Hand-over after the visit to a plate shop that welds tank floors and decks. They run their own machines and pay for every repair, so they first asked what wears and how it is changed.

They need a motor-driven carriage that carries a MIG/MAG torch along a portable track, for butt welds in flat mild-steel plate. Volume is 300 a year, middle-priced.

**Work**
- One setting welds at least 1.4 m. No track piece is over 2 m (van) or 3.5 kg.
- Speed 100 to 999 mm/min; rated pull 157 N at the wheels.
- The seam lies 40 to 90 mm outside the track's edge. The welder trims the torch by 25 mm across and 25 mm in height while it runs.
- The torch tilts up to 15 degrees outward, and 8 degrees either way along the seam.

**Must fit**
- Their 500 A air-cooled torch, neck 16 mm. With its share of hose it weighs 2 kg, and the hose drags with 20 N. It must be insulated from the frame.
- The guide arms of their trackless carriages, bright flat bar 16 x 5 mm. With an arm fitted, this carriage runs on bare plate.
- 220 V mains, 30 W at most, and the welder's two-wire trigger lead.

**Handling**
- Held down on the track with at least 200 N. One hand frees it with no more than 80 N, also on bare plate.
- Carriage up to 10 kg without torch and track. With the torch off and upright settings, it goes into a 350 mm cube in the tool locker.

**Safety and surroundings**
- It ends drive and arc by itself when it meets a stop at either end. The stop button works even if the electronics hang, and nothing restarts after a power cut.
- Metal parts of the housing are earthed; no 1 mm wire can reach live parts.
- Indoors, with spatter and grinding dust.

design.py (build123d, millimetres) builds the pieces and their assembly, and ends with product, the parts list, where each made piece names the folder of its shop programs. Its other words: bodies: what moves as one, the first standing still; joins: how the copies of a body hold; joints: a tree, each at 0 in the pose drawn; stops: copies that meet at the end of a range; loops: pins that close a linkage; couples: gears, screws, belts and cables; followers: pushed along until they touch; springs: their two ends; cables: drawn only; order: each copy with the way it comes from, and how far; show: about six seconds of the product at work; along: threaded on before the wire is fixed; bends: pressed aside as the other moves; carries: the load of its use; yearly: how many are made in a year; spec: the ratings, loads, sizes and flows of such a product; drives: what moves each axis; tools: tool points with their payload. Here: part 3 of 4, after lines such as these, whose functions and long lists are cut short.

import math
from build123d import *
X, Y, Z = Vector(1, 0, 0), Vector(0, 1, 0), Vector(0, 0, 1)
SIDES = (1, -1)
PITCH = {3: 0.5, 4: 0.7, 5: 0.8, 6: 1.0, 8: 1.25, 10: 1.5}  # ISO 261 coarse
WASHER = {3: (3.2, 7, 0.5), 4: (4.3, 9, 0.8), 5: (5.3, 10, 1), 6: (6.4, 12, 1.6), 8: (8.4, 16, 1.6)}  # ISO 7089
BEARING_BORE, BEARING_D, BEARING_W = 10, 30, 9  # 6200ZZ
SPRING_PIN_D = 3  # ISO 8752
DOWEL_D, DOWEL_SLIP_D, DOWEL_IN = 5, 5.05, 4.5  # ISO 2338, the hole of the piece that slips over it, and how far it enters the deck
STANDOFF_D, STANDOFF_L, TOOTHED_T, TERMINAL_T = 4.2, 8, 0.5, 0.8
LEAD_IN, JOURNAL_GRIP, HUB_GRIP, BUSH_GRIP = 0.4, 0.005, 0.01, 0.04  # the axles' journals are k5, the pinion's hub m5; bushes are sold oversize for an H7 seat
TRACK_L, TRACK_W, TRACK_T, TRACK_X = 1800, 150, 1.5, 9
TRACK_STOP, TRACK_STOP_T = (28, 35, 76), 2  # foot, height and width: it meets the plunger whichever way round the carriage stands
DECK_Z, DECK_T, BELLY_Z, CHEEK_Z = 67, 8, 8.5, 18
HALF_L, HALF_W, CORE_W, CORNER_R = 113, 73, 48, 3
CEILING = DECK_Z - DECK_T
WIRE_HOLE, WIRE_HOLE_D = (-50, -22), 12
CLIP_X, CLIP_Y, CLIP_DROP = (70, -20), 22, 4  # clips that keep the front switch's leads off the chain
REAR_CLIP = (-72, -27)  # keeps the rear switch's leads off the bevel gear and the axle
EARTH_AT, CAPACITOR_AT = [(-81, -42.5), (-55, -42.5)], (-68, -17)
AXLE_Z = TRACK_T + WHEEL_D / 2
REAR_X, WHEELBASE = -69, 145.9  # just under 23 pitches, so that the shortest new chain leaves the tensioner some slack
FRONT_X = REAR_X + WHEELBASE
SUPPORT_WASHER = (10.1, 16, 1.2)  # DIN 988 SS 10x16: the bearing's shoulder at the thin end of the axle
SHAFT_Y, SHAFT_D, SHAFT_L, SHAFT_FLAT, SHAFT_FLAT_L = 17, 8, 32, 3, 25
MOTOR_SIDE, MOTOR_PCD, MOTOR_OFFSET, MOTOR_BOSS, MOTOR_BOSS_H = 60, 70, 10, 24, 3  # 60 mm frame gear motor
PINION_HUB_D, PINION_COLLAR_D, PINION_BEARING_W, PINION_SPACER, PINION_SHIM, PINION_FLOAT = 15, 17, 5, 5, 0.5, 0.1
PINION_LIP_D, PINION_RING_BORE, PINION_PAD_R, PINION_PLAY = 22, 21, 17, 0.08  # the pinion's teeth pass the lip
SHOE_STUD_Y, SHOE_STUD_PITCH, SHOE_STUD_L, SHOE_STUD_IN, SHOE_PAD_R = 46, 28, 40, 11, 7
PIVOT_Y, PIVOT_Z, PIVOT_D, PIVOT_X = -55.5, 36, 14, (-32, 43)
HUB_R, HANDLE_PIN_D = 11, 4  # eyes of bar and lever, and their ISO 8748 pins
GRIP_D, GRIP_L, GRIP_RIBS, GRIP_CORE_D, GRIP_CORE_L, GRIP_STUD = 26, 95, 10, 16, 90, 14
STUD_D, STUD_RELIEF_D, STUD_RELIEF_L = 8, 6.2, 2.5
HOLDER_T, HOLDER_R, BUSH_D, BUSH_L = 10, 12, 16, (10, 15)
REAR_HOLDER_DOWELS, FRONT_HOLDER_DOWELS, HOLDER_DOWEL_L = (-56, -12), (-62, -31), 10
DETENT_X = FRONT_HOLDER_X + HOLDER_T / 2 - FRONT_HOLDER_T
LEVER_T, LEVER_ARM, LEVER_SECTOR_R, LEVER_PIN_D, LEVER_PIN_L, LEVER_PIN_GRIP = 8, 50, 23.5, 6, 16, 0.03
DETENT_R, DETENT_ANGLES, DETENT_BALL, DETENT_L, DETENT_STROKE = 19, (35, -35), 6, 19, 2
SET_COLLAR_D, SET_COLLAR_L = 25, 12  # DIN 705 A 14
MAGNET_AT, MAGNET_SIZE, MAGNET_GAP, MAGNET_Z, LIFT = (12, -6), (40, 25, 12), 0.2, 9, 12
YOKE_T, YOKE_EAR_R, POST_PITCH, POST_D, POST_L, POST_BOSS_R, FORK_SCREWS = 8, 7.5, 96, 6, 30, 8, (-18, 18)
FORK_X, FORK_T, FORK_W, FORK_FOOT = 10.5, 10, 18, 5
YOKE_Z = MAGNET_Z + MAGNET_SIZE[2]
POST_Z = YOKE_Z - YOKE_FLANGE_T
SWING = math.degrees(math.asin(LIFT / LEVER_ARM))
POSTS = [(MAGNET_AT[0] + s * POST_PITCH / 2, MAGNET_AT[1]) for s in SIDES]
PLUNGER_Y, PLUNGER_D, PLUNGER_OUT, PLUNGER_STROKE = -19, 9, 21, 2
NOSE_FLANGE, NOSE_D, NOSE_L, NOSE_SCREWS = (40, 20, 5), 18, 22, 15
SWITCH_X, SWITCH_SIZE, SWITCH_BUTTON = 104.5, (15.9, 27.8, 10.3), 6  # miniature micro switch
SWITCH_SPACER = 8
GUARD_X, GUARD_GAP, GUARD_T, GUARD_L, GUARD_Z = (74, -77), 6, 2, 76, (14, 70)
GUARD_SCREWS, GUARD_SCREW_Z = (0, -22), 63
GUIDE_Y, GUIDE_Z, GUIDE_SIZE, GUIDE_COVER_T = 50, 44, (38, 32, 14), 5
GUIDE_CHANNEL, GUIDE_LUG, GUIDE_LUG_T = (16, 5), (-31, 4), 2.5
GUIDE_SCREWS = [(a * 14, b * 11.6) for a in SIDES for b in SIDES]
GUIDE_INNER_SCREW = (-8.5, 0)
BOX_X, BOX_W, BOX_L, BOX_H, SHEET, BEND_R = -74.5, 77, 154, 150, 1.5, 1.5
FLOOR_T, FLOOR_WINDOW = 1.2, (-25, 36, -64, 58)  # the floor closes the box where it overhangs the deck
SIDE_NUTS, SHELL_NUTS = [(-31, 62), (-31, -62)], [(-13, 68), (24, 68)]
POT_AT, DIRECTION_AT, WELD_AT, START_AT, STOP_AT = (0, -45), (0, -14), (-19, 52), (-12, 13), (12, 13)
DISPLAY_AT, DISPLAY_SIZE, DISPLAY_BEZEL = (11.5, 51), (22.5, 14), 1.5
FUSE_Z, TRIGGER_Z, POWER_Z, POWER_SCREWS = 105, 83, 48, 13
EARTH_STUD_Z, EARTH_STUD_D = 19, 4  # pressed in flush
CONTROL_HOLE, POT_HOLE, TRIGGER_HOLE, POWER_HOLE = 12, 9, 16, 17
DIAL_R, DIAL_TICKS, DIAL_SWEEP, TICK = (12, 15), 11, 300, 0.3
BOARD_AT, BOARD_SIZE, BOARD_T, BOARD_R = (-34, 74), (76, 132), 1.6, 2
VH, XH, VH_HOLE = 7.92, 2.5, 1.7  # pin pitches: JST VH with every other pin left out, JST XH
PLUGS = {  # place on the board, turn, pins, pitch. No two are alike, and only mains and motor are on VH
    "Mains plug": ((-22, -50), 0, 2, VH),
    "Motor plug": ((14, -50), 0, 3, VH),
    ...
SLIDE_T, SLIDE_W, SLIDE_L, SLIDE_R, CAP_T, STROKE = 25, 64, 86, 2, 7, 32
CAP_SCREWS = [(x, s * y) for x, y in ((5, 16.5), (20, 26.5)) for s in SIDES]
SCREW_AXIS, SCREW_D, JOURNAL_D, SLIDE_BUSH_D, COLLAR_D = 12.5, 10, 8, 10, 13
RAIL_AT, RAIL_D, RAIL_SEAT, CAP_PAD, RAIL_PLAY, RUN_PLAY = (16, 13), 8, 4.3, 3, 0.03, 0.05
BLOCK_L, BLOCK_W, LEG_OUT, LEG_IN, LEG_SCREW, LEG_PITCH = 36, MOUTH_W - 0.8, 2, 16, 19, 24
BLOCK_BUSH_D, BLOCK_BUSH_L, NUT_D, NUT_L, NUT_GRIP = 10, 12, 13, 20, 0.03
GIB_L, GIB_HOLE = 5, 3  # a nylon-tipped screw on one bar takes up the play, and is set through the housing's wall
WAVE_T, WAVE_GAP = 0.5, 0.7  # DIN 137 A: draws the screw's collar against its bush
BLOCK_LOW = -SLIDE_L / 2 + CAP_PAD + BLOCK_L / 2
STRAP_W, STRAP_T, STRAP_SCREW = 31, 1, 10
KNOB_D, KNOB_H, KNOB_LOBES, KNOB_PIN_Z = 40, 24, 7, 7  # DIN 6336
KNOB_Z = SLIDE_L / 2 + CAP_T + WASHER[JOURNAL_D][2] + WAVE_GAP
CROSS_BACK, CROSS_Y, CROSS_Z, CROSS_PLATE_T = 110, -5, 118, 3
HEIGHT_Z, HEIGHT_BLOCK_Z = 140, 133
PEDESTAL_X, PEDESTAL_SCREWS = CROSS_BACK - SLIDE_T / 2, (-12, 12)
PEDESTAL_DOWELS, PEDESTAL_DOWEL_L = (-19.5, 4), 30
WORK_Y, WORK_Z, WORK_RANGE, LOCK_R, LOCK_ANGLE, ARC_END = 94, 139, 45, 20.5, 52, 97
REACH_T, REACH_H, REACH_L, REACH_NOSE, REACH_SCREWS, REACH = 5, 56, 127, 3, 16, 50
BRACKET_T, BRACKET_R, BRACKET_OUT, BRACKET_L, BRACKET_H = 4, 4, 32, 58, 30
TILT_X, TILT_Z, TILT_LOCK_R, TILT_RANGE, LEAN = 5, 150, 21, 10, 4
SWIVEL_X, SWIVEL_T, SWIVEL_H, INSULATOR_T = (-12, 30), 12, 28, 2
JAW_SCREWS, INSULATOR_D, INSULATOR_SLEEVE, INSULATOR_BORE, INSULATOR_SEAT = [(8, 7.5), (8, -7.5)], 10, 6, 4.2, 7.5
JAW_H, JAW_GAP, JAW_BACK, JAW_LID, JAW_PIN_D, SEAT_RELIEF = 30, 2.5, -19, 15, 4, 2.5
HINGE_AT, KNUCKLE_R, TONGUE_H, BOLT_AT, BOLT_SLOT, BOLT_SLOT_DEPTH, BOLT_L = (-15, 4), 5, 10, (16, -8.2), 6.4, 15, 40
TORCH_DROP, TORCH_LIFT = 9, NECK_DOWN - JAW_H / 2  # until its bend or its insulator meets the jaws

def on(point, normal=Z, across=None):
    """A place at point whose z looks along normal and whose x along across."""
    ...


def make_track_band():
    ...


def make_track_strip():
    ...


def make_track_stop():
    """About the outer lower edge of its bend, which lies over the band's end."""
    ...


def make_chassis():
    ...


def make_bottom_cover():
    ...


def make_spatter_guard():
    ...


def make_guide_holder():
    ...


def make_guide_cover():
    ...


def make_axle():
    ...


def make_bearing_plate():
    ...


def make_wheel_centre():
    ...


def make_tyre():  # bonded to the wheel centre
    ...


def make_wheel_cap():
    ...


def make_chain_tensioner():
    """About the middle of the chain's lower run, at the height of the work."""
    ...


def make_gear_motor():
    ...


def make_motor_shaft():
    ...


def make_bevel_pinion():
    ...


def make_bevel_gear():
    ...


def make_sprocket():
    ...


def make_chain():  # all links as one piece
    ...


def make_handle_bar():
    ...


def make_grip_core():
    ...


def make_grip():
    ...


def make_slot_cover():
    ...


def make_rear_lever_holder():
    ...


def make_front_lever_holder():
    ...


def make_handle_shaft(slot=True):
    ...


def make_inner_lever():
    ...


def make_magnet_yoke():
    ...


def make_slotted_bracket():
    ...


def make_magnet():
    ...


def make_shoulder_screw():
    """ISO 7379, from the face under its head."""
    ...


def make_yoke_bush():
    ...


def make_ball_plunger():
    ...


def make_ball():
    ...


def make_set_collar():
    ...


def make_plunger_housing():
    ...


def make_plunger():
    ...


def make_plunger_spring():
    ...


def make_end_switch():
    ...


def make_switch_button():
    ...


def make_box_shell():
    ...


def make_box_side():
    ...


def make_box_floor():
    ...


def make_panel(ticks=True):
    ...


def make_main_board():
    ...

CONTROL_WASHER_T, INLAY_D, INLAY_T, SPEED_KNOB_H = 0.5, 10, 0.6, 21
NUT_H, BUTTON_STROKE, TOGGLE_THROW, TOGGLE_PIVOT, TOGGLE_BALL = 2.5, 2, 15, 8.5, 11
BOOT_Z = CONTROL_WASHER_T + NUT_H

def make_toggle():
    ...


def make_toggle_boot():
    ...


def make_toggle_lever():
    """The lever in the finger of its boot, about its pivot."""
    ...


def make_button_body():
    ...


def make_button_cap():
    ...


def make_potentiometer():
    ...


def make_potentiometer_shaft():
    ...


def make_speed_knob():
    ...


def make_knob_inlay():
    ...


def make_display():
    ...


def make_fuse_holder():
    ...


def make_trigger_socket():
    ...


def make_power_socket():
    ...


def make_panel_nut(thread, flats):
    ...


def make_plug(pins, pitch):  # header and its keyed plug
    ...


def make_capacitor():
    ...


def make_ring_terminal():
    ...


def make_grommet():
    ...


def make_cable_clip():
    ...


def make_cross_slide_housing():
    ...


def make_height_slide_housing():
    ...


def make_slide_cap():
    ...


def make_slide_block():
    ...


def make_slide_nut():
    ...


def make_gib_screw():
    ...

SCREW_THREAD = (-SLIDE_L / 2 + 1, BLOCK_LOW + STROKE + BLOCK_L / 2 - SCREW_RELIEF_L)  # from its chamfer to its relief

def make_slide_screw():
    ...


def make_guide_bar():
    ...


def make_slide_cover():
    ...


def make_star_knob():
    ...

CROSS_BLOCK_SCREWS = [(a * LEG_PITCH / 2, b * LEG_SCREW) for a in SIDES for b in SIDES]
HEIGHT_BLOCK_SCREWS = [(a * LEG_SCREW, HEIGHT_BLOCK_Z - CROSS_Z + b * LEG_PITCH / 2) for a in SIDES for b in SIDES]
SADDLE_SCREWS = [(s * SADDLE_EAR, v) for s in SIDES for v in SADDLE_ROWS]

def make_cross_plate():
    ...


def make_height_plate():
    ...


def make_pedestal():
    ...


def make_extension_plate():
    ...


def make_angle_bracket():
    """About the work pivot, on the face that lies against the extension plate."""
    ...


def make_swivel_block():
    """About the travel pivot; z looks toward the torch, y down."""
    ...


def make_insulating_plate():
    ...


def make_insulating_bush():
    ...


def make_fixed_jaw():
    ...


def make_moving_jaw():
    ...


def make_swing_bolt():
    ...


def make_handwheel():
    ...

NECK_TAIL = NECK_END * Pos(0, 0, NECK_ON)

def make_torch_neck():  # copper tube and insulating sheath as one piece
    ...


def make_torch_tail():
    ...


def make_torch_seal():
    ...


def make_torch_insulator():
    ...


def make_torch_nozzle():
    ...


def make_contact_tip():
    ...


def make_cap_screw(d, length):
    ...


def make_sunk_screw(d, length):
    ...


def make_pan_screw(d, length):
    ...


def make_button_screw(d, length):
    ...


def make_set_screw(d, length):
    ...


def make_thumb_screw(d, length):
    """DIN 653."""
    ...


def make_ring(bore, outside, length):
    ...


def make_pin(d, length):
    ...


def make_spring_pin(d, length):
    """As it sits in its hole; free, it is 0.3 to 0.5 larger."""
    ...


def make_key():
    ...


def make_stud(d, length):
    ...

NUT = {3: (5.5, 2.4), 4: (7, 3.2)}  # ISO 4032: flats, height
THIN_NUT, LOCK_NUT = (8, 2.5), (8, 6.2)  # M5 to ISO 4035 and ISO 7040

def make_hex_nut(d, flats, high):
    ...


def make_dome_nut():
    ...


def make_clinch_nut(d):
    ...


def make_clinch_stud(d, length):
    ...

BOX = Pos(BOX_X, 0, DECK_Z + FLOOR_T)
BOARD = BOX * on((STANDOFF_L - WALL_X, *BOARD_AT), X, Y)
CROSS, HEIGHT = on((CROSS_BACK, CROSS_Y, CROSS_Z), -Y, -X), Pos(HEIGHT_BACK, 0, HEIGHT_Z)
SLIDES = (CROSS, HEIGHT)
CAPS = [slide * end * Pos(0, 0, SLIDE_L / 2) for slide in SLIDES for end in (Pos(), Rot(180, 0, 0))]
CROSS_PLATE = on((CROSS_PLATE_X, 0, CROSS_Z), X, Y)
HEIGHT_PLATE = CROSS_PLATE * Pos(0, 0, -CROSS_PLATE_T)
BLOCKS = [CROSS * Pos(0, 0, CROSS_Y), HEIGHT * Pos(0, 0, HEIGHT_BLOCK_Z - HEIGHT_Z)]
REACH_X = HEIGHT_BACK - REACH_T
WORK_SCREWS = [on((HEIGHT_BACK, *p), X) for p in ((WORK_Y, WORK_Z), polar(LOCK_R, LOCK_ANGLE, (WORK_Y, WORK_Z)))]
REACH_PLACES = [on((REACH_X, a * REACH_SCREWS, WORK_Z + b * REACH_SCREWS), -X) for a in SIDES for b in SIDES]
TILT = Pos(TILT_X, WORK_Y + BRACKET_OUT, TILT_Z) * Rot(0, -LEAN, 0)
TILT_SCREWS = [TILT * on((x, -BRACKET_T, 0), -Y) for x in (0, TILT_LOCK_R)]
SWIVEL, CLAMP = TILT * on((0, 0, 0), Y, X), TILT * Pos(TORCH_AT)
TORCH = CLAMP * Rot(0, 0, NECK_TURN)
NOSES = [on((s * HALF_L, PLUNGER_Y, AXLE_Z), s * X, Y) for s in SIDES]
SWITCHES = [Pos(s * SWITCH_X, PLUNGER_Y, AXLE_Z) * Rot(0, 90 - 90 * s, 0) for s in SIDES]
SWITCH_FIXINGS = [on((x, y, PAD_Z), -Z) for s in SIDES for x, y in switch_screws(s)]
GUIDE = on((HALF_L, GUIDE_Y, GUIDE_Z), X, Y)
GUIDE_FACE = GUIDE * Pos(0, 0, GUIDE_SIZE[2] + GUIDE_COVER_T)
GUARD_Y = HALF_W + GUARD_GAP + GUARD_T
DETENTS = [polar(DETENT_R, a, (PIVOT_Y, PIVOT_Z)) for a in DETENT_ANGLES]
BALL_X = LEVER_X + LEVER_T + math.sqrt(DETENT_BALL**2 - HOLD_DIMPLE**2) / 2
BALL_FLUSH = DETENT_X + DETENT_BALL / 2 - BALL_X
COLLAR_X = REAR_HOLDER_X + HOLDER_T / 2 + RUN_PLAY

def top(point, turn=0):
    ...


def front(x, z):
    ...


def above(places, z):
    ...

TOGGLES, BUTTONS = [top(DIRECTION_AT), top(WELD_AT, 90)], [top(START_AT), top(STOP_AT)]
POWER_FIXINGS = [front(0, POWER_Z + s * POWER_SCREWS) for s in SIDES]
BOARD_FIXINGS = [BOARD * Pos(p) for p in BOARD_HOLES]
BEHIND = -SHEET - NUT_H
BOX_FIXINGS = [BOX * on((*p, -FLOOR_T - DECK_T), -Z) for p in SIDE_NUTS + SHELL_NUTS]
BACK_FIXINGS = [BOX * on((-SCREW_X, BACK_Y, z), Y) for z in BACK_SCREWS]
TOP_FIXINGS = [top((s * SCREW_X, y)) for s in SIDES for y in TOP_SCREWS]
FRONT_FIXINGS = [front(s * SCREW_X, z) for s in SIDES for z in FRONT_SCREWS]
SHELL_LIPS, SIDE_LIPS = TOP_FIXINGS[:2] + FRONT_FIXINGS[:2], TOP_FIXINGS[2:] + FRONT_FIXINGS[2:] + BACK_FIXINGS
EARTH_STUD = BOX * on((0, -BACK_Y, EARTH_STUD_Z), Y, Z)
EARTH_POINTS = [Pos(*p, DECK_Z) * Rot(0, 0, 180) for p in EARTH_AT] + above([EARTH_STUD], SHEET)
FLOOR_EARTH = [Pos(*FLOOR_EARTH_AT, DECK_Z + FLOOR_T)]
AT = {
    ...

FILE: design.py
    "Collar set screw, thread lock": [on((COLLAR_X + SET_COLLAR_L / 2, PIVOT_Y, PIVOT_Z - (PIVOT_D - RUN_PLAY) / 2 - 6), -Z)],
    "Ball plunger": [on((DETENT_X, *p), X) for p in DETENTS],
    "Plunger ball": [Pos(BALL_X, *p) for p in DETENTS],
    "Magnet yoke": [Pos(*MAGNET_AT, YOKE_Z)],
    "Magnet": [Pos(*MAGNET_AT, MAGNET_Z) * p for p in GridLocations(MAGNET_SIZE[0] + MAGNET_GAP, MAGNET_SIZE[1] + MAGNET_GAP, 2, 2)],
    "Slotted bracket": [on((FORK_X - FORK_T / 2, MAGNET_AT[1], YOKE_Z + YOKE_T), X, Y)],
    "Bracket screw, thread lock": [Pos(FORK_X, MAGNET_AT[1] + y, YOKE_Z + YOKE_T + FORK_FOOT) for y in FORK_SCREWS],
    "Yoke bush": [Pos(*p, POST_Z) for p in POSTS],
    "Magnet post, thread lock": [on((*p, POST_Z), -Z) for p in POSTS],
    "Plunger housing": NOSES,
    "Plunger": NOSES,
    "Plunger spring": NOSES,
    "Plunger housing screw": [p * Pos(s * NOSE_SCREWS, 0, NOSE_FLANGE[2]) for p in NOSES for s in SIDES],
    "End switch": SWITCHES,
    "End switch button": SWITCHES,
    "Spacer sleeve": SWITCH_FIXINGS,
    "End switch screw": above(SWITCH_FIXINGS, SWITCH_SPACER + SWITCH_SIZE[2]),
    "Spatter guard": [on((x, GUARD_Y, GUARD_SCREW_Z), -Y, X) for x in GUARD_X],
    "Guard spacer": [on((x + k, HALF_W, GUARD_SCREW_Z), Y) for x in GUARD_X for k in GUARD_SCREWS],
    "Guard thumb screw": [on((x + GUARD_SCREWS[0], GUARD_Y, GUARD_SCREW_Z), Y) for x in GUARD_X],
    "Guard screw": [on((x + GUARD_SCREWS[1], GUARD_Y, GUARD_SCREW_Z), Y) for x in GUARD_X],
    "Guide holder": [GUIDE],
    "Guide holder screw": [GUIDE * Pos(*p, GUIDE_LUG_T) for p in (GUIDE_LUG, GUIDE_INNER_SCREW)],
    "Guide cover": above([GUIDE], GUIDE_SIZE[2]),
    "Guide cover screw": [GUIDE_FACE * Pos(p) for p in GUIDE_SCREWS],
    "Guide set screw, thread lock": [GUIDE_FACE],
    "Box floor": above([BOX], -FLOOR_T),
    "Box shell": [BOX],
    "Box side": [BOX],
    "Panel": [BOX],
    "Clinch nut": [BOX * Pos(*p, SHEET) for p in SIDE_NUTS + SHELL_NUTS],
    "Lip nut": [p * on((0, 0, -2 * SHEET), -Z) for p in SHELL_LIPS + SIDE_LIPS],
    "Bonding washer": BOX_FIXINGS,
    "Box screw": above(BOX_FIXINGS, TOOTHED_T),
    "Back screw": BACK_FIXINGS,
    "Panel screw": FRONT_FIXINGS,
    "Top washer": TOP_FIXINGS,
    "Top screw": above(TOP_FIXINGS, WASHER[3][2]),
    "Standoff": above(BOARD_FIXINGS, -STANDOFF_L),
    "Main board": [BOARD],
    "Board screw": above(BOARD_FIXINGS, BOARD_T),
    **{name: [BOARD * Pos(*p, BOARD_T) * Rot(0, 0, turn)] for name, (p, turn, _, _) in PLUGS.items()},
    "Direction toggle": TOGGLES[:1],
    "Weld toggle": TOGGLES[1:],
    "Toggle boot": TOGGLES,
    "Toggle lever": [top(p) * Pos(0, 0, TOGGLE_PIVOT) * Rot(-lean, 0, 0) for p, lean in ((DIRECTION_AT, 0), (WELD_AT, TOGGLE_THROW))],
    "Toggle washer": TOGGLES,
    "Control nut": above(TOGGLES, CONTROL_WASHER_T) + above(BUTTONS + [front(0, FUSE_Z)], BEHIND),
    "Start button": BUTTONS[:1],
    "Start button cap": BUTTONS[:1],
    "Stop button": BUTTONS[1:],
    "Stop button cap": BUTTONS[1:],
    "Speed potentiometer": [top(POT_AT)],
    "Potentiometer shaft": [top(POT_AT)],
    "Potentiometer washer": [top(POT_AT)],
    "Potentiometer nut": above([top(POT_AT)], CONTROL_WASHER_T),
    "Speed knob": [top(POT_AT)],
    "Knob inlay": above([top(POT_AT)], SPEED_KNOB_H - INLAY_T),
    "Display": [top(DISPLAY_AT)],
    "Fuse holder": [front(0, FUSE_Z)],
    "Trigger socket": [front(0, TRIGGER_Z)],
    "Trigger socket nut": above([front(0, TRIGGER_Z)], BEHIND),
    "Power socket": [front(0, POWER_Z)],
    "Socket screw": above(POWER_FIXINGS, 1.5),
    "Socket nut": above(POWER_FIXINGS, -SHEET - 2.4),
    "Run capacitor": [Pos(*CAPACITOR_AT, DECK_Z)],
    "Capacitor screw": [Pos(*CAPACITOR_AT, DECK_Z + 2.5)],
    "Earth stud": [EARTH_STUD],
    "Earth washer": EARTH_POINTS + FLOOR_EARTH,
    "Earth terminal": above(EARTH_POINTS, TOOTHED_T),
    "Earth screw": above(EARTH_POINTS[:2], TOOTHED_T + TERMINAL_T) + above(FLOOR_EARTH, TOOTHED_T),
    "Earth nut": above(EARTH_POINTS[2:], TOOTHED_T + TERMINAL_T),
    "Grommet": [Pos(*WIRE_HOLE, DECK_Z)],
    "Cable clip": [Pos(x, CLIP_Y, CEILING) for x in CLIP_X] + [Pos(*REAR_CLIP, CEILING)],
    "Pedestal": [Pos(PEDESTAL_X, 0, DECK_Z)],
    "Pedestal dowel": [Pos(PEDESTAL_X, y, DECK_Z - DOWEL_IN) for y in PEDESTAL_DOWELS],
    "Pedestal screw": [on((PEDESTAL_X, y, CEILING), -Z) for y in PEDESTAL_SCREWS],
    "Cross slide housing": [CROSS],
    "Height slide housing": [HEIGHT],
    "Slide cap": CAPS,
    "Slide bush": [p * Pos(SCREW_AXIS, 0) for p in CAPS],
    "Cap screw": [p * Pos(*q, CAP_T - 4.2) for p in CAPS for q in CAP_SCREWS],
    "Guide bar": [p * Pos(RAIL_AT[0], s * RAIL_AT[1]) for p in SLIDES for s in SIDES],
    "Slide block": BLOCKS,
    "Block bush": [p * on((RAIL_AT[0], s * RAIL_AT[1], end * (BLOCK_L / 2 - BLOCK_BUSH_L)), end * Z) for p in BLOCKS for end in SIDES for s in SIDES],
    "Slide nut": [p * Pos(SCREW_AXIS, 0, BLOCK_L / 2) for p in BLOCKS],
    "Gib screw, thread lock": [p * on((RAIL_AT[0], RAIL_AT[1] + (RAIL_D - RAIL_PLAY) / 2 + GIB_L, 0), Y) for p in BLOCKS],
    "Slide screw": [p * Pos(SCREW_AXIS, 0) for p in SLIDES],
    "Knob washer": [p * Pos(SCREW_AXIS, 0, SLIDE_L / 2 + CAP_T) for p in SLIDES],
    "Wave washer": [p * Pos(SCREW_AXIS, 0, KNOB_Z - WAVE_GAP) for p in SLIDES],
    "Star knob": [p * Pos(SCREW_AXIS, 0, KNOB_Z) for p in SLIDES],
    "Knob pin": [p * on((SCREW_AXIS, -9, KNOB_Z + KNOB_PIN_Z), Y) for p in SLIDES],
    "Slide cover": [p * on((SLIDE_T - STRAP_T, 0, 0), X, Y) for p in SLIDES],
    "Slide cover screw": [p * on((SLIDE_T, s * STRAP_SCREW, CAP_T / 2 + 0.3), X) for p in CAPS for s in SIDES],
    "Cross plate": [CROSS_PLATE],
    "Height plate": [HEIGHT_PLATE],
    "Cross plate screw": [CROSS_PLATE * on((*p, 0), -Z) for p in CROSS_BLOCK_SCREWS] + [HEIGHT_PLATE * Pos(*p, CROSS_PLATE_T) for p in HEIGHT_BLOCK_SCREWS],
    "Saddle screw": [HEIGHT_PLATE * on((*p, 0), -Z) for p in SADDLE_SCREWS],
    "Extension plate": [on((REACH_X, WORK_Y, WORK_Z), X, Y)],
    "Reach washer": REACH_PLACES,
    "Reach screw": above(REACH_PLACES, WASHER[5][2]),
    "Angle bracket": [Pos(REACH_X, WORK_Y, WORK_Z)],
    "Work angle nut": [p * on((0, 0, -REACH_T - BRACKET_T), -Z) for p in WORK_SCREWS],
    "Work angle washer": WORK_SCREWS,
    "Work angle screw": above(WORK_SCREWS, WASHER[6][2]),
    "Travel angle washer": TILT_SCREWS,
    "Travel angle screw": above(TILT_SCREWS, WASHER[5][2]),
    "Swivel block": [SWIVEL],
    "Insulating plate": above([SWIVEL], SWIVEL_T),
    "Insulating bush": [SWIVEL * Pos(*p, INSULATOR_SEAT) for p in JAW_SCREWS],
    "Jaw screw, thread lock": [SWIVEL * on((*p, INSULATOR_SEAT - 2), -Z) for p in JAW_SCREWS],
    "Fixed jaw": [CLAMP],
    "Moving jaw": [CLAMP],
    "Jaw pin": [CLAMP * Pos(*p, -JAW_H / 2) for p in (HINGE_AT, BOLT_AT)],
    "Swing bolt": [CLAMP * Pos(BOLT_AT)],
    "Handwheel": [CLAMP * on((BOLT_AT[0], JAW_LID, 0), Y)],
    "Torch neck": [TORCH],
    "Torch tail": [TORCH * NECK_TAIL],
    "Torch seal": [TORCH * NECK_TAIL * Pos(0, 0, 28)],
    "Torch insulator": [TORCH],
    "Torch nozzle": [TORCH],
    "Contact tip": [TORCH],
}


def copies(shape, name):
    return [place * shape for place in AT[name]]


if __name__ == "__main__":
    assembly = Compound(children=[
        *copies(make_track_band(), "Track band"),  # Track band
        *copies(make_track_strip(), "Track strip"),  # Track strip
        *copies(make_track_stop(), "Track stop"),  # Track stop
        *copies(make_chassis(), "Chassis"),  # Chassis
        *copies(make_bottom_cover(), "Bottom cover"),  # Bottom cover
        *copies(make_pan_screw(3, 6), "Bottom cover screw"),  # Bottom cover screw
        *copies(make_axle(), "Axle"),  # Axle
        *copies(make_ring(BEARING_BORE, 16.4, BEARING_W), "Bearing inner ring"),  # Bearing inner ring
        *copies(make_ring(17, BEARING_D, BEARING_W), "Bearing outer ring"),  # Bearing outer ring
        *copies(make_ring(*SUPPORT_WASHER), "Support washer"),  # Support washer
        *copies(make_bearing_plate(), "Bearing plate"),  # Bearing plate
        *copies(make_sunk_screw(3, 8), "Bearing plate screw"),  # Bearing plate screw
        *copies(make_key(), "Wheel key"),  # Wheel key
        *copies(make_wheel_centre(), "Wheel centre"),  # Wheel centre
        *copies(make_tyre(), "Tyre"),  # Tyre
        *copies(make_wheel_cap(), "Wheel cap"),  # Wheel cap
        *copies(make_sunk_screw(4, 12), "Wheel screw, thread lock"),  # Wheel screw, thread lock
        *copies(make_sprocket(), "Sprocket"),  # Sprocket
        *copies(make_chain(), "Chain"),  # Chain
        *copies(make_chain_tensioner(), "Chain tensioner"),  # Chain tensioner
        *copies(make_stud(5, SHOE_STUD_L), "Tensioner stud, thread lock"),  # Tensioner stud, thread lock
        *copies(make_ring(*WASHER[5]), "Tensioner washer"),  # Tensioner washer
        *copies(make_hex_nut(5, *THIN_NUT), "Tensioner back nut"),  # Tensioner back nut
        *copies(make_hex_nut(5, *LOCK_NUT), "Tensioner nut"),  # Tensioner nut
        *copies(make_bevel_gear(), "Bevel gear"),  # Bevel gear
        *copies(make_bevel_pinion(), "Bevel pinion"),  # Bevel pinion
        *copies(make_ring(PINION_HUB_D, 17.9, PINION_BEARING_W), "Pinion bearing inner ring"),  # Pinion bearing inner ring
        *copies(make_ring(18.5, MOTOR_BOSS, PINION_BEARING_W), "Pinion bearing outer ring"),  # Pinion bearing outer ring
        *copies(make_ring(PINION_HUB_D + 0.1, 18, PINION_SPACER), "Pinion spacer"),  # Pinion spacer
        *copies(make_ring(PINION_RING_BORE, MOTOR_BOSS - 0.2, PINION_SPACER), "Pinion outer spacer"),  # Pinion outer spacer
        *copies(make_ring(PINION_RING_BORE, MOTOR_BOSS - 0.2, PINION_SHIM), "Pinion shim"),  # Pinion shim
        *copies(make_spring_pin(SPRING_PIN_D, 20), "Drive pin"),  # Drive pin
        *copies(make_gear_motor(), "Gear motor"),  # Gear motor
        *copies(make_motor_shaft(), "Motor shaft"),  # Motor shaft
        *copies(make_cap_screw(4, 55), "Motor screw"),  # Motor screw
        *copies(make_handle_bar(), "Handle bar"),  # Handle bar
        *copies(make_grip_core(), "Grip core"),  # Grip core
        *copies(make_grip(), "Grip"),  # Grip
        *copies(make_dome_nut(), "Grip nut, thread lock"),  # Grip nut, thread lock
        *copies(make_slot_cover(), "Slot cover"),  # Slot cover
        *copies(make_rear_lever_holder(), "Rear lever holder"),  # Rear lever holder
        *copies(make_front_lever_holder(), "Front lever holder"),  # Front lever holder
        *copies(make_ring(PIVOT_D, BUSH_D + BUSH_GRIP, BUSH_L[0]), "Rear handle bush"),  # Rear handle bush
        *copies(make_ring(PIVOT_D, BUSH_D + BUSH_GRIP, BUSH_L[1]), "Front handle bush"),  # Front handle bush
        *copies(make_cap_screw(5, 10), "Holder screw, thread lock"),  # Holder screw, thread lock
        *copies(make_pin(DOWEL_D, HOLDER_DOWEL_L), "Holder dowel"),  # Holder dowel
        *copies(make_handle_shaft(), "Handle shaft"),  # Handle shaft
        *copies(make_inner_lever(), "Inner lever"),  # Inner lever
        *copies(make_pin(LEVER_PIN_D, LEVER_PIN_L), "Lever pin"),  # Lever pin
        *copies(make_spring_pin(HANDLE_PIN_D, 2 * HUB_R), "Handle pin"),  # Handle pin
        *copies(make_set_collar(), "Set collar"),  # Set collar

        *copies(make_set_screw(6, 6), "Collar set screw, thread lock"),  # Collar set screw, thread lock
        *copies(make_ball_plunger(), "Ball plunger"),  # Ball plunger
        *copies(make_ball(), "Plunger ball"),  # Plunger ball
        *copies(make_magnet_yoke(), "Magnet yoke"),  # Magnet yoke
        *copies(make_magnet(), "Magnet"),  # Magnet
        *copies(make_slotted_bracket(), "Slotted bracket"),  # Slotted bracket
        *copies(make_cap_screw(4, 12), "Bracket screw, thread lock"),  # Bracket screw, thread lock
        *copies(make_yoke_bush(), "Yoke bush"),  # Yoke bush
        *copies(make_shoulder_screw(), "Magnet post, thread lock"),  # Magnet post, thread lock
        *copies(make_plunger_housing(), "Plunger housing"),  # Plunger housing
        *copies(make_plunger(), "Plunger"),  # Plunger
        *copies(make_plunger_spring(), "Plunger spring"),  # Plunger spring
        *copies(make_cap_screw(4, 10), "Plunger housing screw"),  # Plunger housing screw
        *copies(make_end_switch(), "End switch"),  # End switch
        *copies(make_switch_button(), "End switch button"),  # End switch button
        *copies(make_ring(3.2, 6, SWITCH_SPACER), "Spacer sleeve"),  # Spacer sleeve
        *copies(make_pan_screw(3, 25), "End switch screw"),  # End switch screw
        *copies(make_spatter_guard(), "Spatter guard"),  # Spatter guard
        *copies(make_ring(4.3, 7, GUARD_GAP), "Guard spacer"),  # Guard spacer
        *copies(make_thumb_screw(4, 16), "Guard thumb screw"),  # Guard thumb screw
        *copies(make_cap_screw(4, 16), "Guard screw"),  # Guard screw
        *copies(make_guide_holder(), "Guide holder"),  # Guide holder
        *copies(make_cap_screw(6, 10), "Guide holder screw"),  # Guide holder screw
        *copies(make_guide_cover(), "Guide cover"),  # Guide cover
        *copies(make_sunk_screw(3, 10), "Guide cover screw"),  # Guide cover screw
        *copies(make_set_screw(5, 6), "Guide set screw, thread lock"),  # Guide set screw, thread lock
        *copies(make_box_floor(), "Box floor"),  # Box floor
        *copies(make_box_shell(), "Box shell"),  # Box shell
        *copies(make_box_side(), "Box side"),  # Box side
        *copies(make_panel(), "Panel"),  # Panel
        *copies(make_clinch_nut(4), "Clinch nut"),  # Clinch nut
        *copies(make_clinch_nut(3), "Lip nut"),  # Lip nut
        *copies(make_ring(4.3, 8, TOOTHED_T), "Bonding washer"),  # Bonding washer
        *copies(make_cap_screw(4, 14), "Box screw"),  # Box screw
        *copies(make_pan_screw(3, 5), "Back screw"),  # Back screw
        *copies(make_pan_screw(3, 5), "Panel screw"),  # Panel screw
        *copies(make_ring(*WASHER[3]), "Top washer"),  # Top washer
        *copies(make_pan_screw(3, 6), "Top screw"),  # Top screw
        *copies(make_ring(3, STANDOFF_D, STANDOFF_L), "Standoff"),  # Standoff
        *copies(make_main_board(), "Main board"),  # Main board
        *copies(make_pan_screw(3, 6), "Board screw"),  # Board screw
        *copies(make_plug(*PLUGS["Mains plug"][2:]), "Mains plug"),  # Mains plug
        *copies(make_plug(*PLUGS["Motor plug"][2:]), "Motor plug"),  # Motor plug
        *copies(make_plug(*PLUGS["Trigger plug"][2:]), "Trigger plug"),  # Trigger plug
        *copies(make_plug(*PLUGS["Speed plug"][2:]), "Speed plug"),  # Speed plug
        *copies(make_plug(*PLUGS["Button plug"][2:]), "Button plug"),  # Button plug
        *copies(make_plug(*PLUGS["Display plug"][2:]), "Display plug"),  # Display plug
        *copies(make_plug(*PLUGS["End switch plug"][2:]), "End switch plug"),  # End switch plug
        *copies(make_plug(*PLUGS["Tacho plug"][2:]), "Tacho plug"),  # Tacho plug
        *copies(make_toggle(), "Direction toggle"),  # Direction toggle
        *copies(make_toggle(), "Weld toggle"),  # Weld toggle
        *copies(make_toggle_boot(), "Toggle boot"),  # Toggle boot
        *copies(make_toggle_lever(), "Toggle lever"),  # Toggle lever
        *copies(make_ring(CONTROL_HOLE + 0.2, 19, CONTROL_WASHER_T), "Toggle washer"),  # Toggle washer
        *copies(make_panel_nut(CONTROL_HOLE, 16), "Control nut"),  # Control nut
        *copies(make_button_body(), "Start button"),  # Start button
        *copies(make_button_cap(), "Start button cap"),  # Start button cap
        *copies(make_button_body(), "Stop button"),  # Stop button
        *copies(make_button_cap(), "Stop button cap"),  # Stop button cap
        *copies(make_potentiometer(), "Speed potentiometer"),  # Speed potentiometer
        *copies(make_potentiometer_shaft(), "Potentiometer shaft"),  # Potentiometer shaft
        *copies(make_ring(POT_HOLE + 0.2, 17, CONTROL_WASHER_T), "Potentiometer washer"),  # Potentiometer washer
        *copies(make_panel_nut(POT_HOLE, 14), "Potentiometer nut"),  # Potentiometer nut
        *copies(make_speed_knob(), "Speed knob"),  # Speed knob
        *copies(make_knob_inlay(), "Knob inlay"),  # Knob inlay
        *copies(make_display(), "Display"),  # Display
        *copies(make_fuse_holder(), "Fuse holder"),  # Fuse holder
        *copies(make_trigger_socket(), "Trigger socket"),  # Trigger socket
        *copies(make_panel_nut(TRIGGER_HOLE, 19), "Trigger socket nut"),  # Trigger socket nut
        *copies(make_power_socket(), "Power socket"),  # Power socket
        *copies(make_pan_screw(3, 6), "Socket screw"),  # Socket screw
        *copies(make_hex_nut(3, *NUT[3]), "Socket nut"),  # Socket nut
        *copies(make_capacitor(), "Run capacitor"),  # Run capacitor
        *copies(make_cap_screw(4, 10), "Capacitor screw"),  # Capacitor screw
        *copies(make_clinch_stud(EARTH_STUD_D, 10), "Earth stud"),  # Earth stud
        *copies(make_hex_nut(EARTH_STUD_D, *NUT[EARTH_STUD_D]), "Earth nut"),  # Earth nut
        *copies(make_ring(4.3, 8, TOOTHED_T), "Earth washer"),  # Earth washer
        *copies(make_ring_terminal(), "Earth terminal"),  # Earth terminal
        *copies(make_pan_screw(4, 8), "Earth screw"),  # Earth screw
        *copies(make_grommet(), "Grommet"),  # Grommet
        *copies(make_cable_clip(), "Cable clip"),  # Cable clip
        *copies(make_pedestal(), "Pedestal"),  # Pedestal
        *copies(make_pin(DOWEL_D, PEDESTAL_DOWEL_L), "Pedestal dowel"),  # Pedestal dowel
        *copies(make_cap_screw(5, 35), "Pedestal screw"),  # Pedestal screw
        *copies(make_cross_slide_housing(), "Cross slide housing"),  # Cross slide housing
        *copies(make_height_slide_housing(), "Height slide housing"),  # Height slide housing
        *copies(make_slide_cap(), "Slide cap"),  # Slide cap
        *copies(make_ring(JOURNAL_D, SLIDE_BUSH_D + BUSH_GRIP, CAP_T), "Slide bush"),  # Slide bush
        *copies(make_cap_screw(4, 12), "Cap screw"),  # Cap screw
        *copies(make_guide_bar(), "Guide bar"),  # Guide bar
        *copies(make_slide_block(), "Slide block"),  # Slide block
        *copies(make_ring(RAIL_D, BLOCK_BUSH_D + BUSH_GRIP, BLOCK_BUSH_L), "Block bush"),  # Block bush
        *copies(make_slide_nut(), "Slide nut"),  # Slide nut
        *copies(make_gib_screw(), "Gib screw, thread lock"),  # Gib screw, thread lock
        *copies(make_slide_screw(), "Slide screw"),  # Slide screw
        *copies(make_ring(*WASHER[JOURNAL_D]), "Knob washer"),  # Knob washer
        *copies(make_ring(*WASHER[JOURNAL_D][:2], WAVE_T), "Wave washer"),  # Wave washer
        *copies(make_star_knob(), "Star knob"),  # Star knob
        *copies(make_spring_pin(SPRING_PIN_D, 18), "Knob pin"),  # Knob pin
        *copies(make_slide_cover(), "Slide cover"),  # Slide cover
        *copies(make_button_screw(3, 6), "Slide cover screw"),  # Slide cover screw
        *copies(make_cross_plate(), "Cross plate"),  # Cross plate
        *copies(make_height_plate(), "Height plate"),  # Height plate
        *copies(make_sunk_screw(3, 8), "Cross plate screw"),  # Cross plate screw
        *copies(make_cap_screw(4, 6), "Saddle screw"),  # Saddle screw
        *copies(make_extension_plate(), "Extension plate"),  # Extension plate
        *copies(make_ring(*WASHER[5]), "Reach washer"),  # Reach washer
        *copies(make_cap_screw(5, 14), "Reach screw"),  # Reach screw
        *copies(make_angle_bracket(), "Angle bracket"),  # Angle bracket
        *copies(make_clinch_nut(6), "Work angle nut"),  # Work angle nut
        *copies(make_ring(*WASHER[6]), "Work angle washer"),  # Work angle washer
        *copies(make_cap_screw(6, 16), "Work angle screw"),  # Work angle screw
        *copies(make_ring(*WASHER[5]), "Travel angle washer"),  # Travel angle washer
        *copies(make_cap_screw(5, 14), "Travel angle screw"),  # Travel angle screw
        *copies(make_swivel_block(), "Swivel block"),  # Swivel block
        *copies(make_insulating_plate(), "Insulating plate"),  # Insulating plate
        *copies(make_insulating_bush(), "Insulating bush"),  # Insulating bush
        *copies(make_cap_screw(4, 14), "Jaw screw, thread lock"),  # Jaw screw, thread lock
        *copies(make_fixed_jaw(), "Fixed jaw"),  # Fixed jaw
        *copies(make_moving_jaw(), "Moving jaw"),  # Moving jaw
        *copies(make_spring_pin(JAW_PIN_D, JAW_H), "Jaw pin"),  # Jaw pin
        *copies(make_swing_bolt(), "Swing bolt"),  # Swing bolt
        *copies(make_handwheel(), "Handwheel"),  # Handwheel
        *copies(make_torch_neck(), "Torch neck"),  # Torch neck
        *copies(make_torch_tail(), "Torch tail"),  # Torch tail
        *copies(make_torch_seal(), "Torch seal"),  # Torch seal
        *copies(make_torch_insulator(), "Torch insulator"),  # Torch insulator
        *copies(make_torch_nozzle(), "Torch nozzle"),  # Torch nozzle
        *copies(make_contact_tip(), "Contact tip"),  # Contact tip
    ])


# ================================================================ the product
def each(name, *which):
    """The copies of a piece: all of them, or those with these numbers."""
    return [f"{name}-{k}" for k in which or range(1, len(AT[name]) + 1)]


def every(*names):
    return [copy for name in names for copy in each(name)]


def pairs(first, second, how):
    return [[a, b, how] for a, b in zip(first, second * len(first) if len(second) == 1 else second)]


def point(place, x=0, y=0, z=0):
    return list((place * Pos(x, y, z)).position)


def way(place, x=0, y=0, z=1):
    return list((place * Pos(x, y, z)).position - place.position)


def made(name, material, finish, **more):
    return {name: {"folder": name.lower().replace(" ", "_"), "material": material, "finish": finish, **more}}


def bought(what, *names, **more):
    return {name: {"bought": what, **more} for name in names}


def thread(male, d, pitch, start, end):
    return {"male": male, "d": d, "pitch": pitch, "from": list(start), "to": list(end)}


def axial(male, d, pitch, z0, z1):
    return [thread(male, d, pitch, (0, 0, z0), (0, 0, z1))]


# All zinc plating, bought or made, has a trivalent passivation.
ALU, STEEL, BLUE, BLACK, ZINC, GREY = "aluminium 6061-T6", "mild steel S235", "#0a4c9c paint", "blackened steel", "zinc steel", "#6f6e6a anodised aluminium"
MOTOR = "gear motor 2IK6 220 V AC 6 W 1700 rpm with tachogenerator and thermal protector, gearbox 120:1, 2.7 N m"
DETENT_UNIT = "spring ball plunger M10x19, heavy spring 60 to 100 N, with locking patch"
TORCH_UNIT = "MIG torch neck 500 A, air-cooled, 16 mm"
PIECES = {
    **made("Track band", STEEL, "black paint"),
    **made("Track strip", STEEL, "black paint"),
    **made("Track stop", STEEL, "black paint"),
    **made("Chassis", ALU, "#b4bcc0 paint"),
    **made("Bottom cover", "stainless steel 304", "stainless steel"),
    **made("Axle", "steel C45", "steel"),
    **made("Bearing plate", STEEL, ZINC),
    **made("Wheel centre", "brass C360", "brass"),
    **made("Tyre", "rubber NBR", "black rubber"),
    **made("Wheel cap", "brass C360", "brass"),
    **made("Chain tensioner", "acetal (POM)", "white plastic"),
    **made("Handle bar", "structural steel S355", "black paint"),
    **made("Grip core", "free-cutting steel 11SMnPb30", ZINC, threads=axial(True, STUD_D, PITCH[STUD_D], -GRIP_STUD, -STUD_RELIEF_L)),
    **made("Slot cover", "rubber NBR", "#6b4636 rubber"),
    **made("Rear lever holder", ALU, "aluminium"),
    **made("Front lever holder", ALU, "aluminium"),
    **made("Handle shaft", "alloy steel 42CrMo4", "steel"),
    **made("Inner lever", "wear steel 450 HB", BLACK),
    **made("Magnet yoke", STEEL, ZINC),
    **made("Slotted bracket", "steel C45", BLACK),
    **made("Plunger housing", ALU, "aluminium"),
    **made("Plunger", "brass C360", "brass"),
    **made("Plunger spring", "stainless steel 304", "stainless steel"),
    **made("Spatter guard", STEEL, "#5c4820 paint"),
    **made("Guide holder", ALU, "#47484a paint"),
    **made("Guide cover", STEEL, "#47484a paint"),
    **made("Box floor", "stainless steel 304", "stainless steel"),
    **made("Box shell", "steel DC01", BLUE),
    **made("Box side", "steel DC01", BLUE),
    **made("Panel", "aluminium 5052-H32", "aluminium"),
    **made("Main board", "FR4", "green"),
    **made("Pedestal", ALU, "aluminium"),
    **made("Cross slide housing", "aluminium 6063-T6", "aluminium"),
    **made("Height slide housing", "aluminium 6063-T6", "aluminium"),
    **made("Slide cap", ALU, "aluminium"),
    **made("Guide bar", "steel C45", BLACK),
    **made("Slide block", ALU, "aluminium"),
    **made("Slide nut", "phosphor bronze", "bronze", threads=axial(False, SCREW_D, PITCH[SCREW_D], 0, -NUT_L)),
    **made("Slide screw", "steel C45", BLACK, threads=axial(True, SCREW_D, PITCH[SCREW_D], *SCREW_THREAD)),
    **made("Slide cover", "stainless steel 304", "stainless steel"),
    **made("Cross plate", STEEL, ZINC),
    **made("Height plate", STEEL, ZINC),
    **made("Extension plate", STEEL, ZINC),
    **made("Angle bracket", STEEL, ZINC),
    **made("Swivel block", ALU, GREY),
    **made("Insulating plate", "phenolic laminate", "#6b4636 plastic"),
    **made("Insulating bush", "phenolic laminate", "#6b4636 plastic"),
    **made("Fixed jaw", ALU, GREY),
    **made("Moving jaw", ALU, GREY),
    **made("Handwheel", ALU, "aluminium"),
    **bought("BEARING 6200", "Bearing inner ring", "Bearing outer ring"),
    **bought("BEARING 6802", "Pinion bearing inner ring", "Pinion bearing outer ring"),
    **bought("spacer sleeve 15x18x5", "Pinion spacer", finish="steel", material="steel"),
    **bought("spacer sleeve 21x24x5", "Pinion outer spacer", finish="steel", material="steel"),
    **bought("shim ring 21x24x0.5", "Pinion shim", finish="steel", material="spring steel"),
    **bought("support washer DIN 988 SS 10x16x1.2", "Support washer", finish="steel", material="spring steel"),
    **bought(MOTOR, "Gear motor", finish="#8d9196 paint", material="aluminium", grams=1080),
    **bought(MOTOR, "Motor shaft", finish="steel", material="steel", grams=20),
    **bought("bevel gear module 1, 36 teeth, for a pinion of 20, hardened, bore 14", "Bevel gear", finish=BLACK, material="steel C45"),
    **bought("bevel pinion module 1, 20 teeth, for a gear of 36, hardened, hub 15 m5, D bore 8", "Bevel pinion", finish=BLACK, material="steel C45"),
    **bought("sprocket ANSI 25, 14 teeth, bore 12", "Sprocket", finish=BLACK, material="steel C45"),
    **bought("roller chain ANSI 25, 6.35 mm pitch, 60 links", "Chain", finish="steel", material="steel"),
    **bought("parallel key DIN 6885 A 3x3x12", "Wheel key", finish="steel", material="steel"),
    **bought("spring pin ISO 8752 3x20", "Drive pin", finish=BLACK, material="spring steel"),
    **bought("coiled spring pin ISO 8748 4x22", "Handle pin", finish=BLACK, material="spring steel"),
    **bought("spring pin ISO 8752 3x18", "Knob pin", finish=BLACK, material="spring steel"),
    **bought("ribbed rubber grip 26 x 108, bore 16", "Grip", finish="black rubber", material="rubber"),
    **bought("dry bush 14x16x10", "Rear handle bush", finish="bronze", material="bronze"),
    **bought("dry bush 14x16x15", "Front handle bush", finish="bronze", material="bronze"),
    **bought("sintered bronze bush 8x10x7", "Slide bush", finish="bronze", material="bronze"),
    **bought("sintered bronze bush 8x10x12", "Block bush", finish="bronze", material="bronze"),
    **bought("flanged sintered bronze bush 6x10x16", "Yoke bush", finish="bronze", material="bronze"),
    **bought("set screw M4x5 with nylon tip", "Gib screw, thread lock", finish=BLACK, material="steel", threads=axial(True, 4, PITCH[4], 0, 1 - GIB_L)),
    **bought("set collar DIN 705 A 14", "Set collar", finish=ZINC, material="steel",
             threads=[thread(False, 6, PITCH[6], (0, -SET_COLLAR_D / 2, SET_COLLAR_L / 2), (0, -PIVOT_D / 2, SET_COLLAR_L / 2))]),
    **bought(DETENT_UNIT, "Ball plunger", finish=BLACK, material="steel", threads=axial(True, 10, PITCH[10], 0, DETENT_L)),
    **bought(DETENT_UNIT, "Plunger ball", finish="steel", material="steel"),
    **bought("NdFeB block magnet N45SH 40x25x12, nickel-plated, for 150 C", "Magnet", finish="nickel", material="NdFeB", grams=90),
    **bought("shoulder screw ISO 7379 6x30 M5", "Magnet post, thread lock", finish=BLACK, material="steel", threads=axial(True, 5, PITCH[5], -POST_L, -POST_L - 9.5)),
    **bought("micro switch 250 V 5 A, pin plunger", "End switch", finish="black plastic", material="PBT", grams=6),
    **bought("micro switch 250 V 5 A, pin plunger", "End switch button", finish="red plastic", material="PBT", grams=0.2),
    **bought("spacer sleeve 3.2x6x8", "Spacer sleeve", finish="brass", material="brass"),
    **bought("spacer sleeve 4.3x7x6", "Guard spacer", finish="brass", material="brass"),
    **bought("knurled screw DIN 653 M4x16", "Guard thumb screw", finish="brass", material="brass", threads=axial(True, 4, PITCH[4], 0, -16)),
    **bought("star knob DIN 6336 40, bore 8", "Star knob", finish="black plastic", material="PA6-GF30", grams=24),
    **bought("eye bolt M6x40, eye 4", "Swing bolt", finish=BLACK, material="steel", threads=[thread(True, 6, PITCH[6], (0, 12, 0), (0, BOLT_L, 0))]),
    **bought("toggle switch ON-OFF-ON 250 V 6 A", "Direction toggle", finish="steel", material="bakelite", grams=20, threads=axial(True, CONTROL_HOLE, 0.75, -SHEET, 7)),
    **bought("toggle switch ON-ON 250 V 6 A", "Weld toggle", finish="steel", material="bakelite", grams=20, threads=axial(True, CONTROL_HOLE, 0.75, -SHEET, 7)),
    **bought("toggle boot M12x0.75", "Toggle boot", finish="black rubber", material="rubber", threads=axial(False, CONTROL_HOLE, 0.75, BOOT_Z, 7.2)),
    **bought("toggle boot M12x0.75", "Toggle lever", finish="black rubber", material="rubber"),
    **bought("panel washer 12x19x0.5", "Toggle washer", finish="nickel", material="brass"),
    **bought("panel nut M12x0.75", "Control nut", finish="nickel", material="brass", threads=axial(False, CONTROL_HOLE, 0.75, 0, NUT_H)),
    **bought("push button, normally open, 250 V 3 A", "Start button", finish="brass", material="brass", grams=12, threads=axial(True, CONTROL_HOLE, 0.75, 0, -9)),
    **bought("push button, normally open, 250 V 3 A", "Start button cap", finish="black plastic", material="PC", grams=1),
    **bought("push button, normally closed, 250 V 3 A", "Stop button", finish="brass", material="brass", grams=12, threads=axial(True, CONTROL_HOLE, 0.75, 0, -9)),
    **bought("push button, normally closed, 250 V 3 A", "Stop button cap", finish="#d0181e plastic", material="PC", grams=1),
    **bought("potentiometer RV24 10 k, knurled shaft", "Potentiometer shaft", finish="brass", material="brass", grams=5),
    **bought("potentiometer RV24 10 k, knurled shaft", "Speed potentiometer", finish="steel", material="steel", grams=17, threads=axial(True, POT_HOLE, 0.75, -SHEET, 5)),
    **bought("panel washer 9x17x0.5", "Potentiometer washer", finish="nickel", material="brass"),
    **bought("panel nut M9x0.75", "Potentiometer nut", finish="nickel", material="brass", threads=axial(False, POT_HOLE, 0.75, 0, NUT_H)),
    **bought("fluted pointer knob 19, push-on, bore 6", "Speed knob", finish="black plastic", material="ABS"),
    **bought("fluted pointer knob 19, push-on, bore 6", "Knob inlay", finish="aluminium", material="aluminium"),
    **bought("LED display module, 3 digits, I2C, 5 V 0.3 W", "Display", finish="#5a1016 plastic", material="PC", grams=6),
    **bought("panel fuse holder 5x20 with fuse 250 V 2 A", "Fuse holder", finish="black plastic", material="bakelite", grams=8, threads=axial(True, CONTROL_HOLE, 0.75, 0, -10)),
    **bought("round socket 16 mm, 2 pins, 5 A", "Trigger socket", finish="nickel", material="zinc", grams=10, threads=axial(True, TRIGGER_HOLE, 1, 0, -8)),
    **bought("panel nut M16x1", "Trigger socket nut", finish="nickel", material="brass", threads=axial(False, TRIGGER_HOLE, 1, 0, NUT_H)),
    **bought("round flange socket 20 mm, 3 pins, mains inlet 250 V 10 A", "Power socket", finish="nickel", material="zinc", grams=20),
    **bought("motor run capacitor CBB61 0.8 uF 450 V", "Run capacitor", finish="black plastic", material="PBT", grams=20),
    **bought("toothed lock washer DIN 6798 A M4", "Earth washer", "Bonding washer", finish=ZINC, material="spring steel"),
    **bought("ring terminal M4", "Earth terminal", finish="tin", material="copper"),
    **bought("self-adhesive cable clip 12x12", "Cable clip", finish="white plastic", material="PA66"),
    **bought("sleeve grommet 9x12 with closed membrane, pierced for four leads", "Grommet", finish="black rubber", material="rubber"),
    **{name: {"bought": f"JST {'VH' if pitch == VH else 'XH'} header and plug, {pins} pins", "finish": "white plastic", "material": "PA66", "grams": 2} for name, (_, _, pins, pitch) in PLUGS.items()},
    **bought(TORCH_UNIT, "Torch neck", finish="black plastic", material="copper", grams=150),
    **bought(TORCH_UNIT, "Torch tail", finish="brass", material="brass"),
    **bought(TORCH_UNIT, "Torch seal", finish="#8a2a20 rubber", material="silicone"),
    **bought(TORCH_UNIT, "Torch insulator", finish="#b07a38 plastic", material="phenolic laminate"),
    **bought(TORCH_UNIT, "Torch nozzle", finish="nickel", material="copper"),
    **bought(TORCH_UNIT, "Contact tip", finish="copper", material="copper"),
    **bought("ISO7045 M3x6", "Bottom cover screw", "Board screw", "Socket screw", "Top screw", finish=ZINC),
    **bought("ISO7045 M3x5", "Back screw", "Panel screw", finish=ZINC),
    **bought("ISO7045 M3x25", "End switch screw", finish=ZINC),
    **bought("ISO7045 M4x8", "Earth screw", finish=ZINC),
    **bought("ISO7380 M3x6", "Slide cover screw", finish=ZINC),
    **bought("ISO10642 M3x8", "Bearing plate screw", "Cross plate screw", finish=ZINC),
    **bought("ISO10642 M3x10", "Guide cover screw", finish=ZINC),
    **bought("ISO10642 M4x12", "Wheel screw, thread lock", finish=ZINC),
    **bought("ISO4762 M4x6", "Saddle screw", finish=BLACK),
    **bought("ISO4762 M4x10", "Plunger housing screw", "Capacitor screw", finish=BLACK),
    **bought("ISO4762 M4x12", "Bracket screw, thread lock", "Cap screw", finish=BLACK),
    **bought("ISO4762 M4x14", "Jaw screw, thread lock", "Box screw", finish=BLACK),
    **bought("ISO4762 M4x16", "Guard screw", finish=BLACK),
    **bought("ISO4762 M4x55", "Motor screw", finish=BLACK),
    **bought("ISO4762 M5x10", "Holder screw, thread lock", finish=ZINC),
    **bought("ISO4762 M5x14", "Reach screw", "Travel angle screw", finish=BLACK),
    **bought("ISO4762 M5x35", "Pedestal screw", finish=BLACK),
    **bought("ISO4762 M6x10", "Guide holder screw", finish=BLACK),
    **bought("ISO4762 M6x16", "Work angle screw", finish=BLACK),
    **bought("ISO4026 M5x6", "Guide set screw, thread lock", finish=BLACK),
    **bought("ISO4026 M6x6", "Collar set screw, thread lock", finish=BLACK),
    **bought("ISO7089 M3", "Top washer", finish=ZINC),
    **bought("ISO7089 M5", "Reach washer", "Travel angle washer", "Tensioner washer", finish=BLACK),
    **bought("ISO7089 M6", "Work angle washer", finish=BLACK),
    **bought("ISO7089 M8", "Knob washer", finish="copper", material="brass"),
    **bought("DIN137 M8", "Wave washer", finish=BLACK),
    **bought("ROD M5x40", "Tensioner stud, thread lock", finish=ZINC),
    **bought("ISO4035 M5", "Tensioner back nut", finish=ZINC),
    **bought("ISO7040 M5", "Tensioner nut", finish=ZINC),
    **bought("ISO2338 5x10", "Holder dowel"),
    **bought("ISO2338 5x30", "Pedestal dowel"),
    **bought("ISO4032 M3", "Socket nut", finish=ZINC),
    **bought("ISO4032 M4", "Earth nut", finish=ZINC),
    **bought("DIN1587 M8", "Grip nut, thread lock", finish="chrome"),
    **bought("dowel pin ISO 8734 6x16, hardened", "Lever pin", finish="steel", material="bearing steel 100Cr6"),
    **bought("spring pin ISO 8752 4x30", "Jaw pin", finish=BLACK, material="spring steel"),
    **bought("CLINCH M3", "Lip nut"),
    **bought("CLINCH M4", "Clinch nut"),
    **bought("CLINCH M6", "Work angle nut"),
    **bought("STUD M4x10", "Earth stud", finish="stainless steel"),
    **bought("STANDOFF M3x8", "Standoff"),
}


def axle_body(k):
    wheels = ("Bearing inner ring", "Wheel key", "Wheel centre", "Tyre", "Wheel cap", "Wheel screw, thread lock")
    return [c for name in ("Axle", "Support washer", "Sprocket", "Drive pin") for c in each(name, k)] + [c for name in wheels for c in each(name, 2 * k - 1, 2 * k)]


def of_slide(k, *names):
    """The copies that belong to the cross slide (1) or the height slide (2)."""
    return [f"{name}-{(k - 1) * len(AT[name]) // 2 + n + 1}" for name in names for n in range(len(AT[name]) // 2)]


SLIDE_CASE = ("Slide cap", "Slide bush", "Cap screw", "Guide bar", "Slide cover", "Slide cover screw")
SLIDE_SPINDLE = ("Slide screw", "Knob washer", "Wave washer", "Star knob", "Knob pin")
TORCH_PARTS = every("Torch neck", "Torch tail", "Torch seal", "Torch insulator", "Torch nozzle", "Contact tip")
BODIES = {
    "track": every("Track band", "Track strip", "Track stop"),
    "rear axle": axle_body(1) + ["Bevel gear-1", "Drive pin-3"],
    "front axle": axle_body(2),
    "motor shaft": every("Motor shaft", "Bevel pinion", "Pinion bearing inner ring", "Pinion spacer"),
    "handle": every("Handle bar", "Grip core", "Grip", "Grip nut, thread lock", "Handle shaft", "Inner lever", "Lever pin", "Handle pin", "Set collar", "Collar set screw, thread lock"),
    "magnet": every("Magnet yoke", "Yoke bush", "Magnet", "Slotted bracket", "Bracket screw, thread lock"),
    **{f"detent {k}": each("Plunger ball", k) for k in (1, 2)},
    **{f"{end} plunger": each("Plunger", k) for k, end in ((1, "front"), (2, "rear"))},
    **{f"{end} switch button": each("End switch button", k) for k, end in ((1, "front"), (2, "rear"))},
    "speed knob": every("Potentiometer shaft", "Speed knob", "Knob inlay"),
    "direction toggle": each("Toggle lever", 1),
    "weld toggle": each("Toggle lever", 2),
    "start button": each("Start button cap"),
    "stop button": each("Stop button cap"),
    "cross screw": of_slide(1, *SLIDE_SPINDLE),
    "cross saddle": every("Slide block", "Block bush", "Slide nut", "Gib screw, thread lock", "Cross plate", "Height plate", "Cross plate screw", "Saddle screw"),
    "height slide": every("Height slide housing", "Reach washer", "Reach screw") + of_slide(2, *SLIDE_CASE),
    "height screw": of_slide(2, *SLIDE_SPINDLE),
    "extension": every("Extension plate"),
    "bracket": every("Angle bracket", "Work angle nut", "Work angle washer", "Work angle screw"),
    "clamp": every("Swivel block", "Travel angle washer", "Travel angle screw", "Insulating plate", "Insulating bush", "Jaw screw, thread lock", "Fixed jaw", "Jaw pin"),
    "moving jaw": every("Moving jaw"),
    "swing bolt": every("Swing bolt"),
    "handwheel": every("Handwheel"),
    "torch": TORCH_PARTS,
}
BODIES["carriage"] = [c for c in every(*AT) if not any(c in body for body in BODIES.values())]

TRAVEL = TRACK_L / 2 - TRACK_STOP_T - HALF_L - NOSE_L - PLUNGER_OUT  # each way from the band's middle, until a plunger meets its stop
FEED = PITCH[SCREW_D] / 360  # mm of a slide for each degree of its knob
CROSS_RANGE = [CROSS_Y - BLOCK_LOW - STROKE, CROSS_Y - BLOCK_LOW]
HEIGHT_RANGE = [HEIGHT_BLOCK_Z - HEIGHT_Z - BLOCK_LOW - STROKE, HEIGHT_BLOCK_Z - HEIGHT_Z - BLOCK_LOW]
RAISED, OUT, LOOSENED = {"height screw": HEIGHT_RANGE[1] / FEED}, {"cross screw": CROSS_RANGE[1] / FEED}, {"handwheel": 8 * 360}


def joint(name, kind, base, moves, at, axis, span=None, **more):
    return {"name": name, "type": kind, "on": base, "moves": moves, "at": list(at), "axis": list(axis), **({"range": list(span)} if span else {}), **more}


JOINTS = [
    # The carriage stands between the band's strips, held down by its magnet. The plungers meet the stops at the band's ends, or on bare plate a block.
    joint("travel", "slide", "track", "carriage", (0, 0, AXLE_Z), X, (TRACK_X - TRAVEL, TRACK_X + TRAVEL), lifts_off=True),
    joint("rear axle", "hinge", "carriage", "rear axle", (REAR_X, 0, AXLE_Z), Y),
    joint("front axle", "hinge", "carriage", "front axle", (FRONT_X, 0, AXLE_Z), Y),
    joint("motor shaft", "hinge", "carriage", "motor shaft", (REAR_X, SHAFT_Y, DECK_Z), Z),
    joint("magnet handle", "hinge", "carriage", "handle", (0, PIVOT_Y, PIVOT_Z), X, (0, SWING), holds_by=["Plunger ball-1", "Inner lever-1"]),
    joint("magnet lift", "slide", "carriage", "magnet", (*MAGNET_AT, YOKE_Z), Z, (0, LIFT)),
    *[joint(f"detent {k}", "slide", "carriage", f"detent {k}", (BALL_X, *p), X, (BALL_FLUSH - DETENT_STROKE, BALL_FLUSH)) for k, p in enumerate(DETENTS, 1)],
    *[joint(f"{end} {part}", "slide", "carriage", f"{end} {part}", (s * x, PLUNGER_Y, AXLE_Z), -s * X, (0, PLUNGER_STROKE))
      for s, end in zip(SIDES, ("front", "rear")) for part, x in (("plunger", HALF_L + NOSE_L), ("switch button", SWITCH_X))],
    joint("speed knob", "hinge", "carriage", "speed knob", point(top(POT_AT)), Z, (-DIAL_SWEEP / 2, DIAL_SWEEP / 2)),
    # A toggle's lever and the rubber finger over it are one piece
    joint("direction toggle", "hinge", "carriage", "direction toggle", point(AT["Toggle lever"][0]), Y, (-TOGGLE_THROW, TOGGLE_THROW)),
    joint("weld toggle", "hinge", "carriage", "weld toggle", point(AT["Toggle lever"][1]), X, (0, 2 * TOGGLE_THROW)),
    *[joint(f"{name} button", "slide", "carriage", f"{name} button", point(at), -Z, (0, BUTTON_STROKE)) for name, at in zip(("start", "stop"), BUTTONS)],
    joint("cross screw", "hinge", "carriage", "cross screw", point(CROSS, SCREW_AXIS), -Y, [v / FEED for v in CROSS_RANGE]),
    joint("cross slide", "slide", "carriage", "cross saddle", point(CROSS, SCREW_AXIS), Y, CROSS_RANGE),
    joint("height slide", "slide", "cross saddle", "height slide", point(HEIGHT, SCREW_AXIS), Z, HEIGHT_RANGE),
    joint("height screw", "hinge", "height slide", "height screw", point(HEIGHT, SCREW_AXIS), Z, [v / FEED for v in HEIGHT_RANGE], after={"torch": TORCH_LIFT}),
    joint("reach", "slide", "height slide", "extension", (REACH_X, 0, WORK_Z), Y, (-REACH, 0), holds_by=["Reach washer-1", "Extension plate-1"]),
    # The track is for butt welds in flat plate, which the wire reaches from upright to 20 degrees outward; the rest of the arc slot serves raised work.
    # With the magnet holding, one end is reached with the torch drawn up and the other with it let down. One setting for both needs the handle swung aside
    joint("work angle", "hinge", "extension", "bracket", (REACH_X, WORK_Y, WORK_Z), X, (-WORK_RANGE, WORK_RANGE), holds_by=["Work angle washer-2", "Extension plate-1"],
          after={**RAISED, **OUT, "torch": TORCH_LIFT, "magnet handle": SWING}),
    joint("travel angle", "hinge", "bracket", "clamp", point(TILT), Y, (LEAN - TILT_RANGE, LEAN + TILT_RANGE), holds_by=["Travel angle washer-2", "Angle bracket-1"]),
    # The loosened torch also turns about its neck
    joint("torch", "slide", "clamp", "torch", point(CLAMP), way(CLAMP), (-TORCH_DROP, TORCH_LIFT), holds_by=["Moving jaw-1", "Torch neck-1"]),
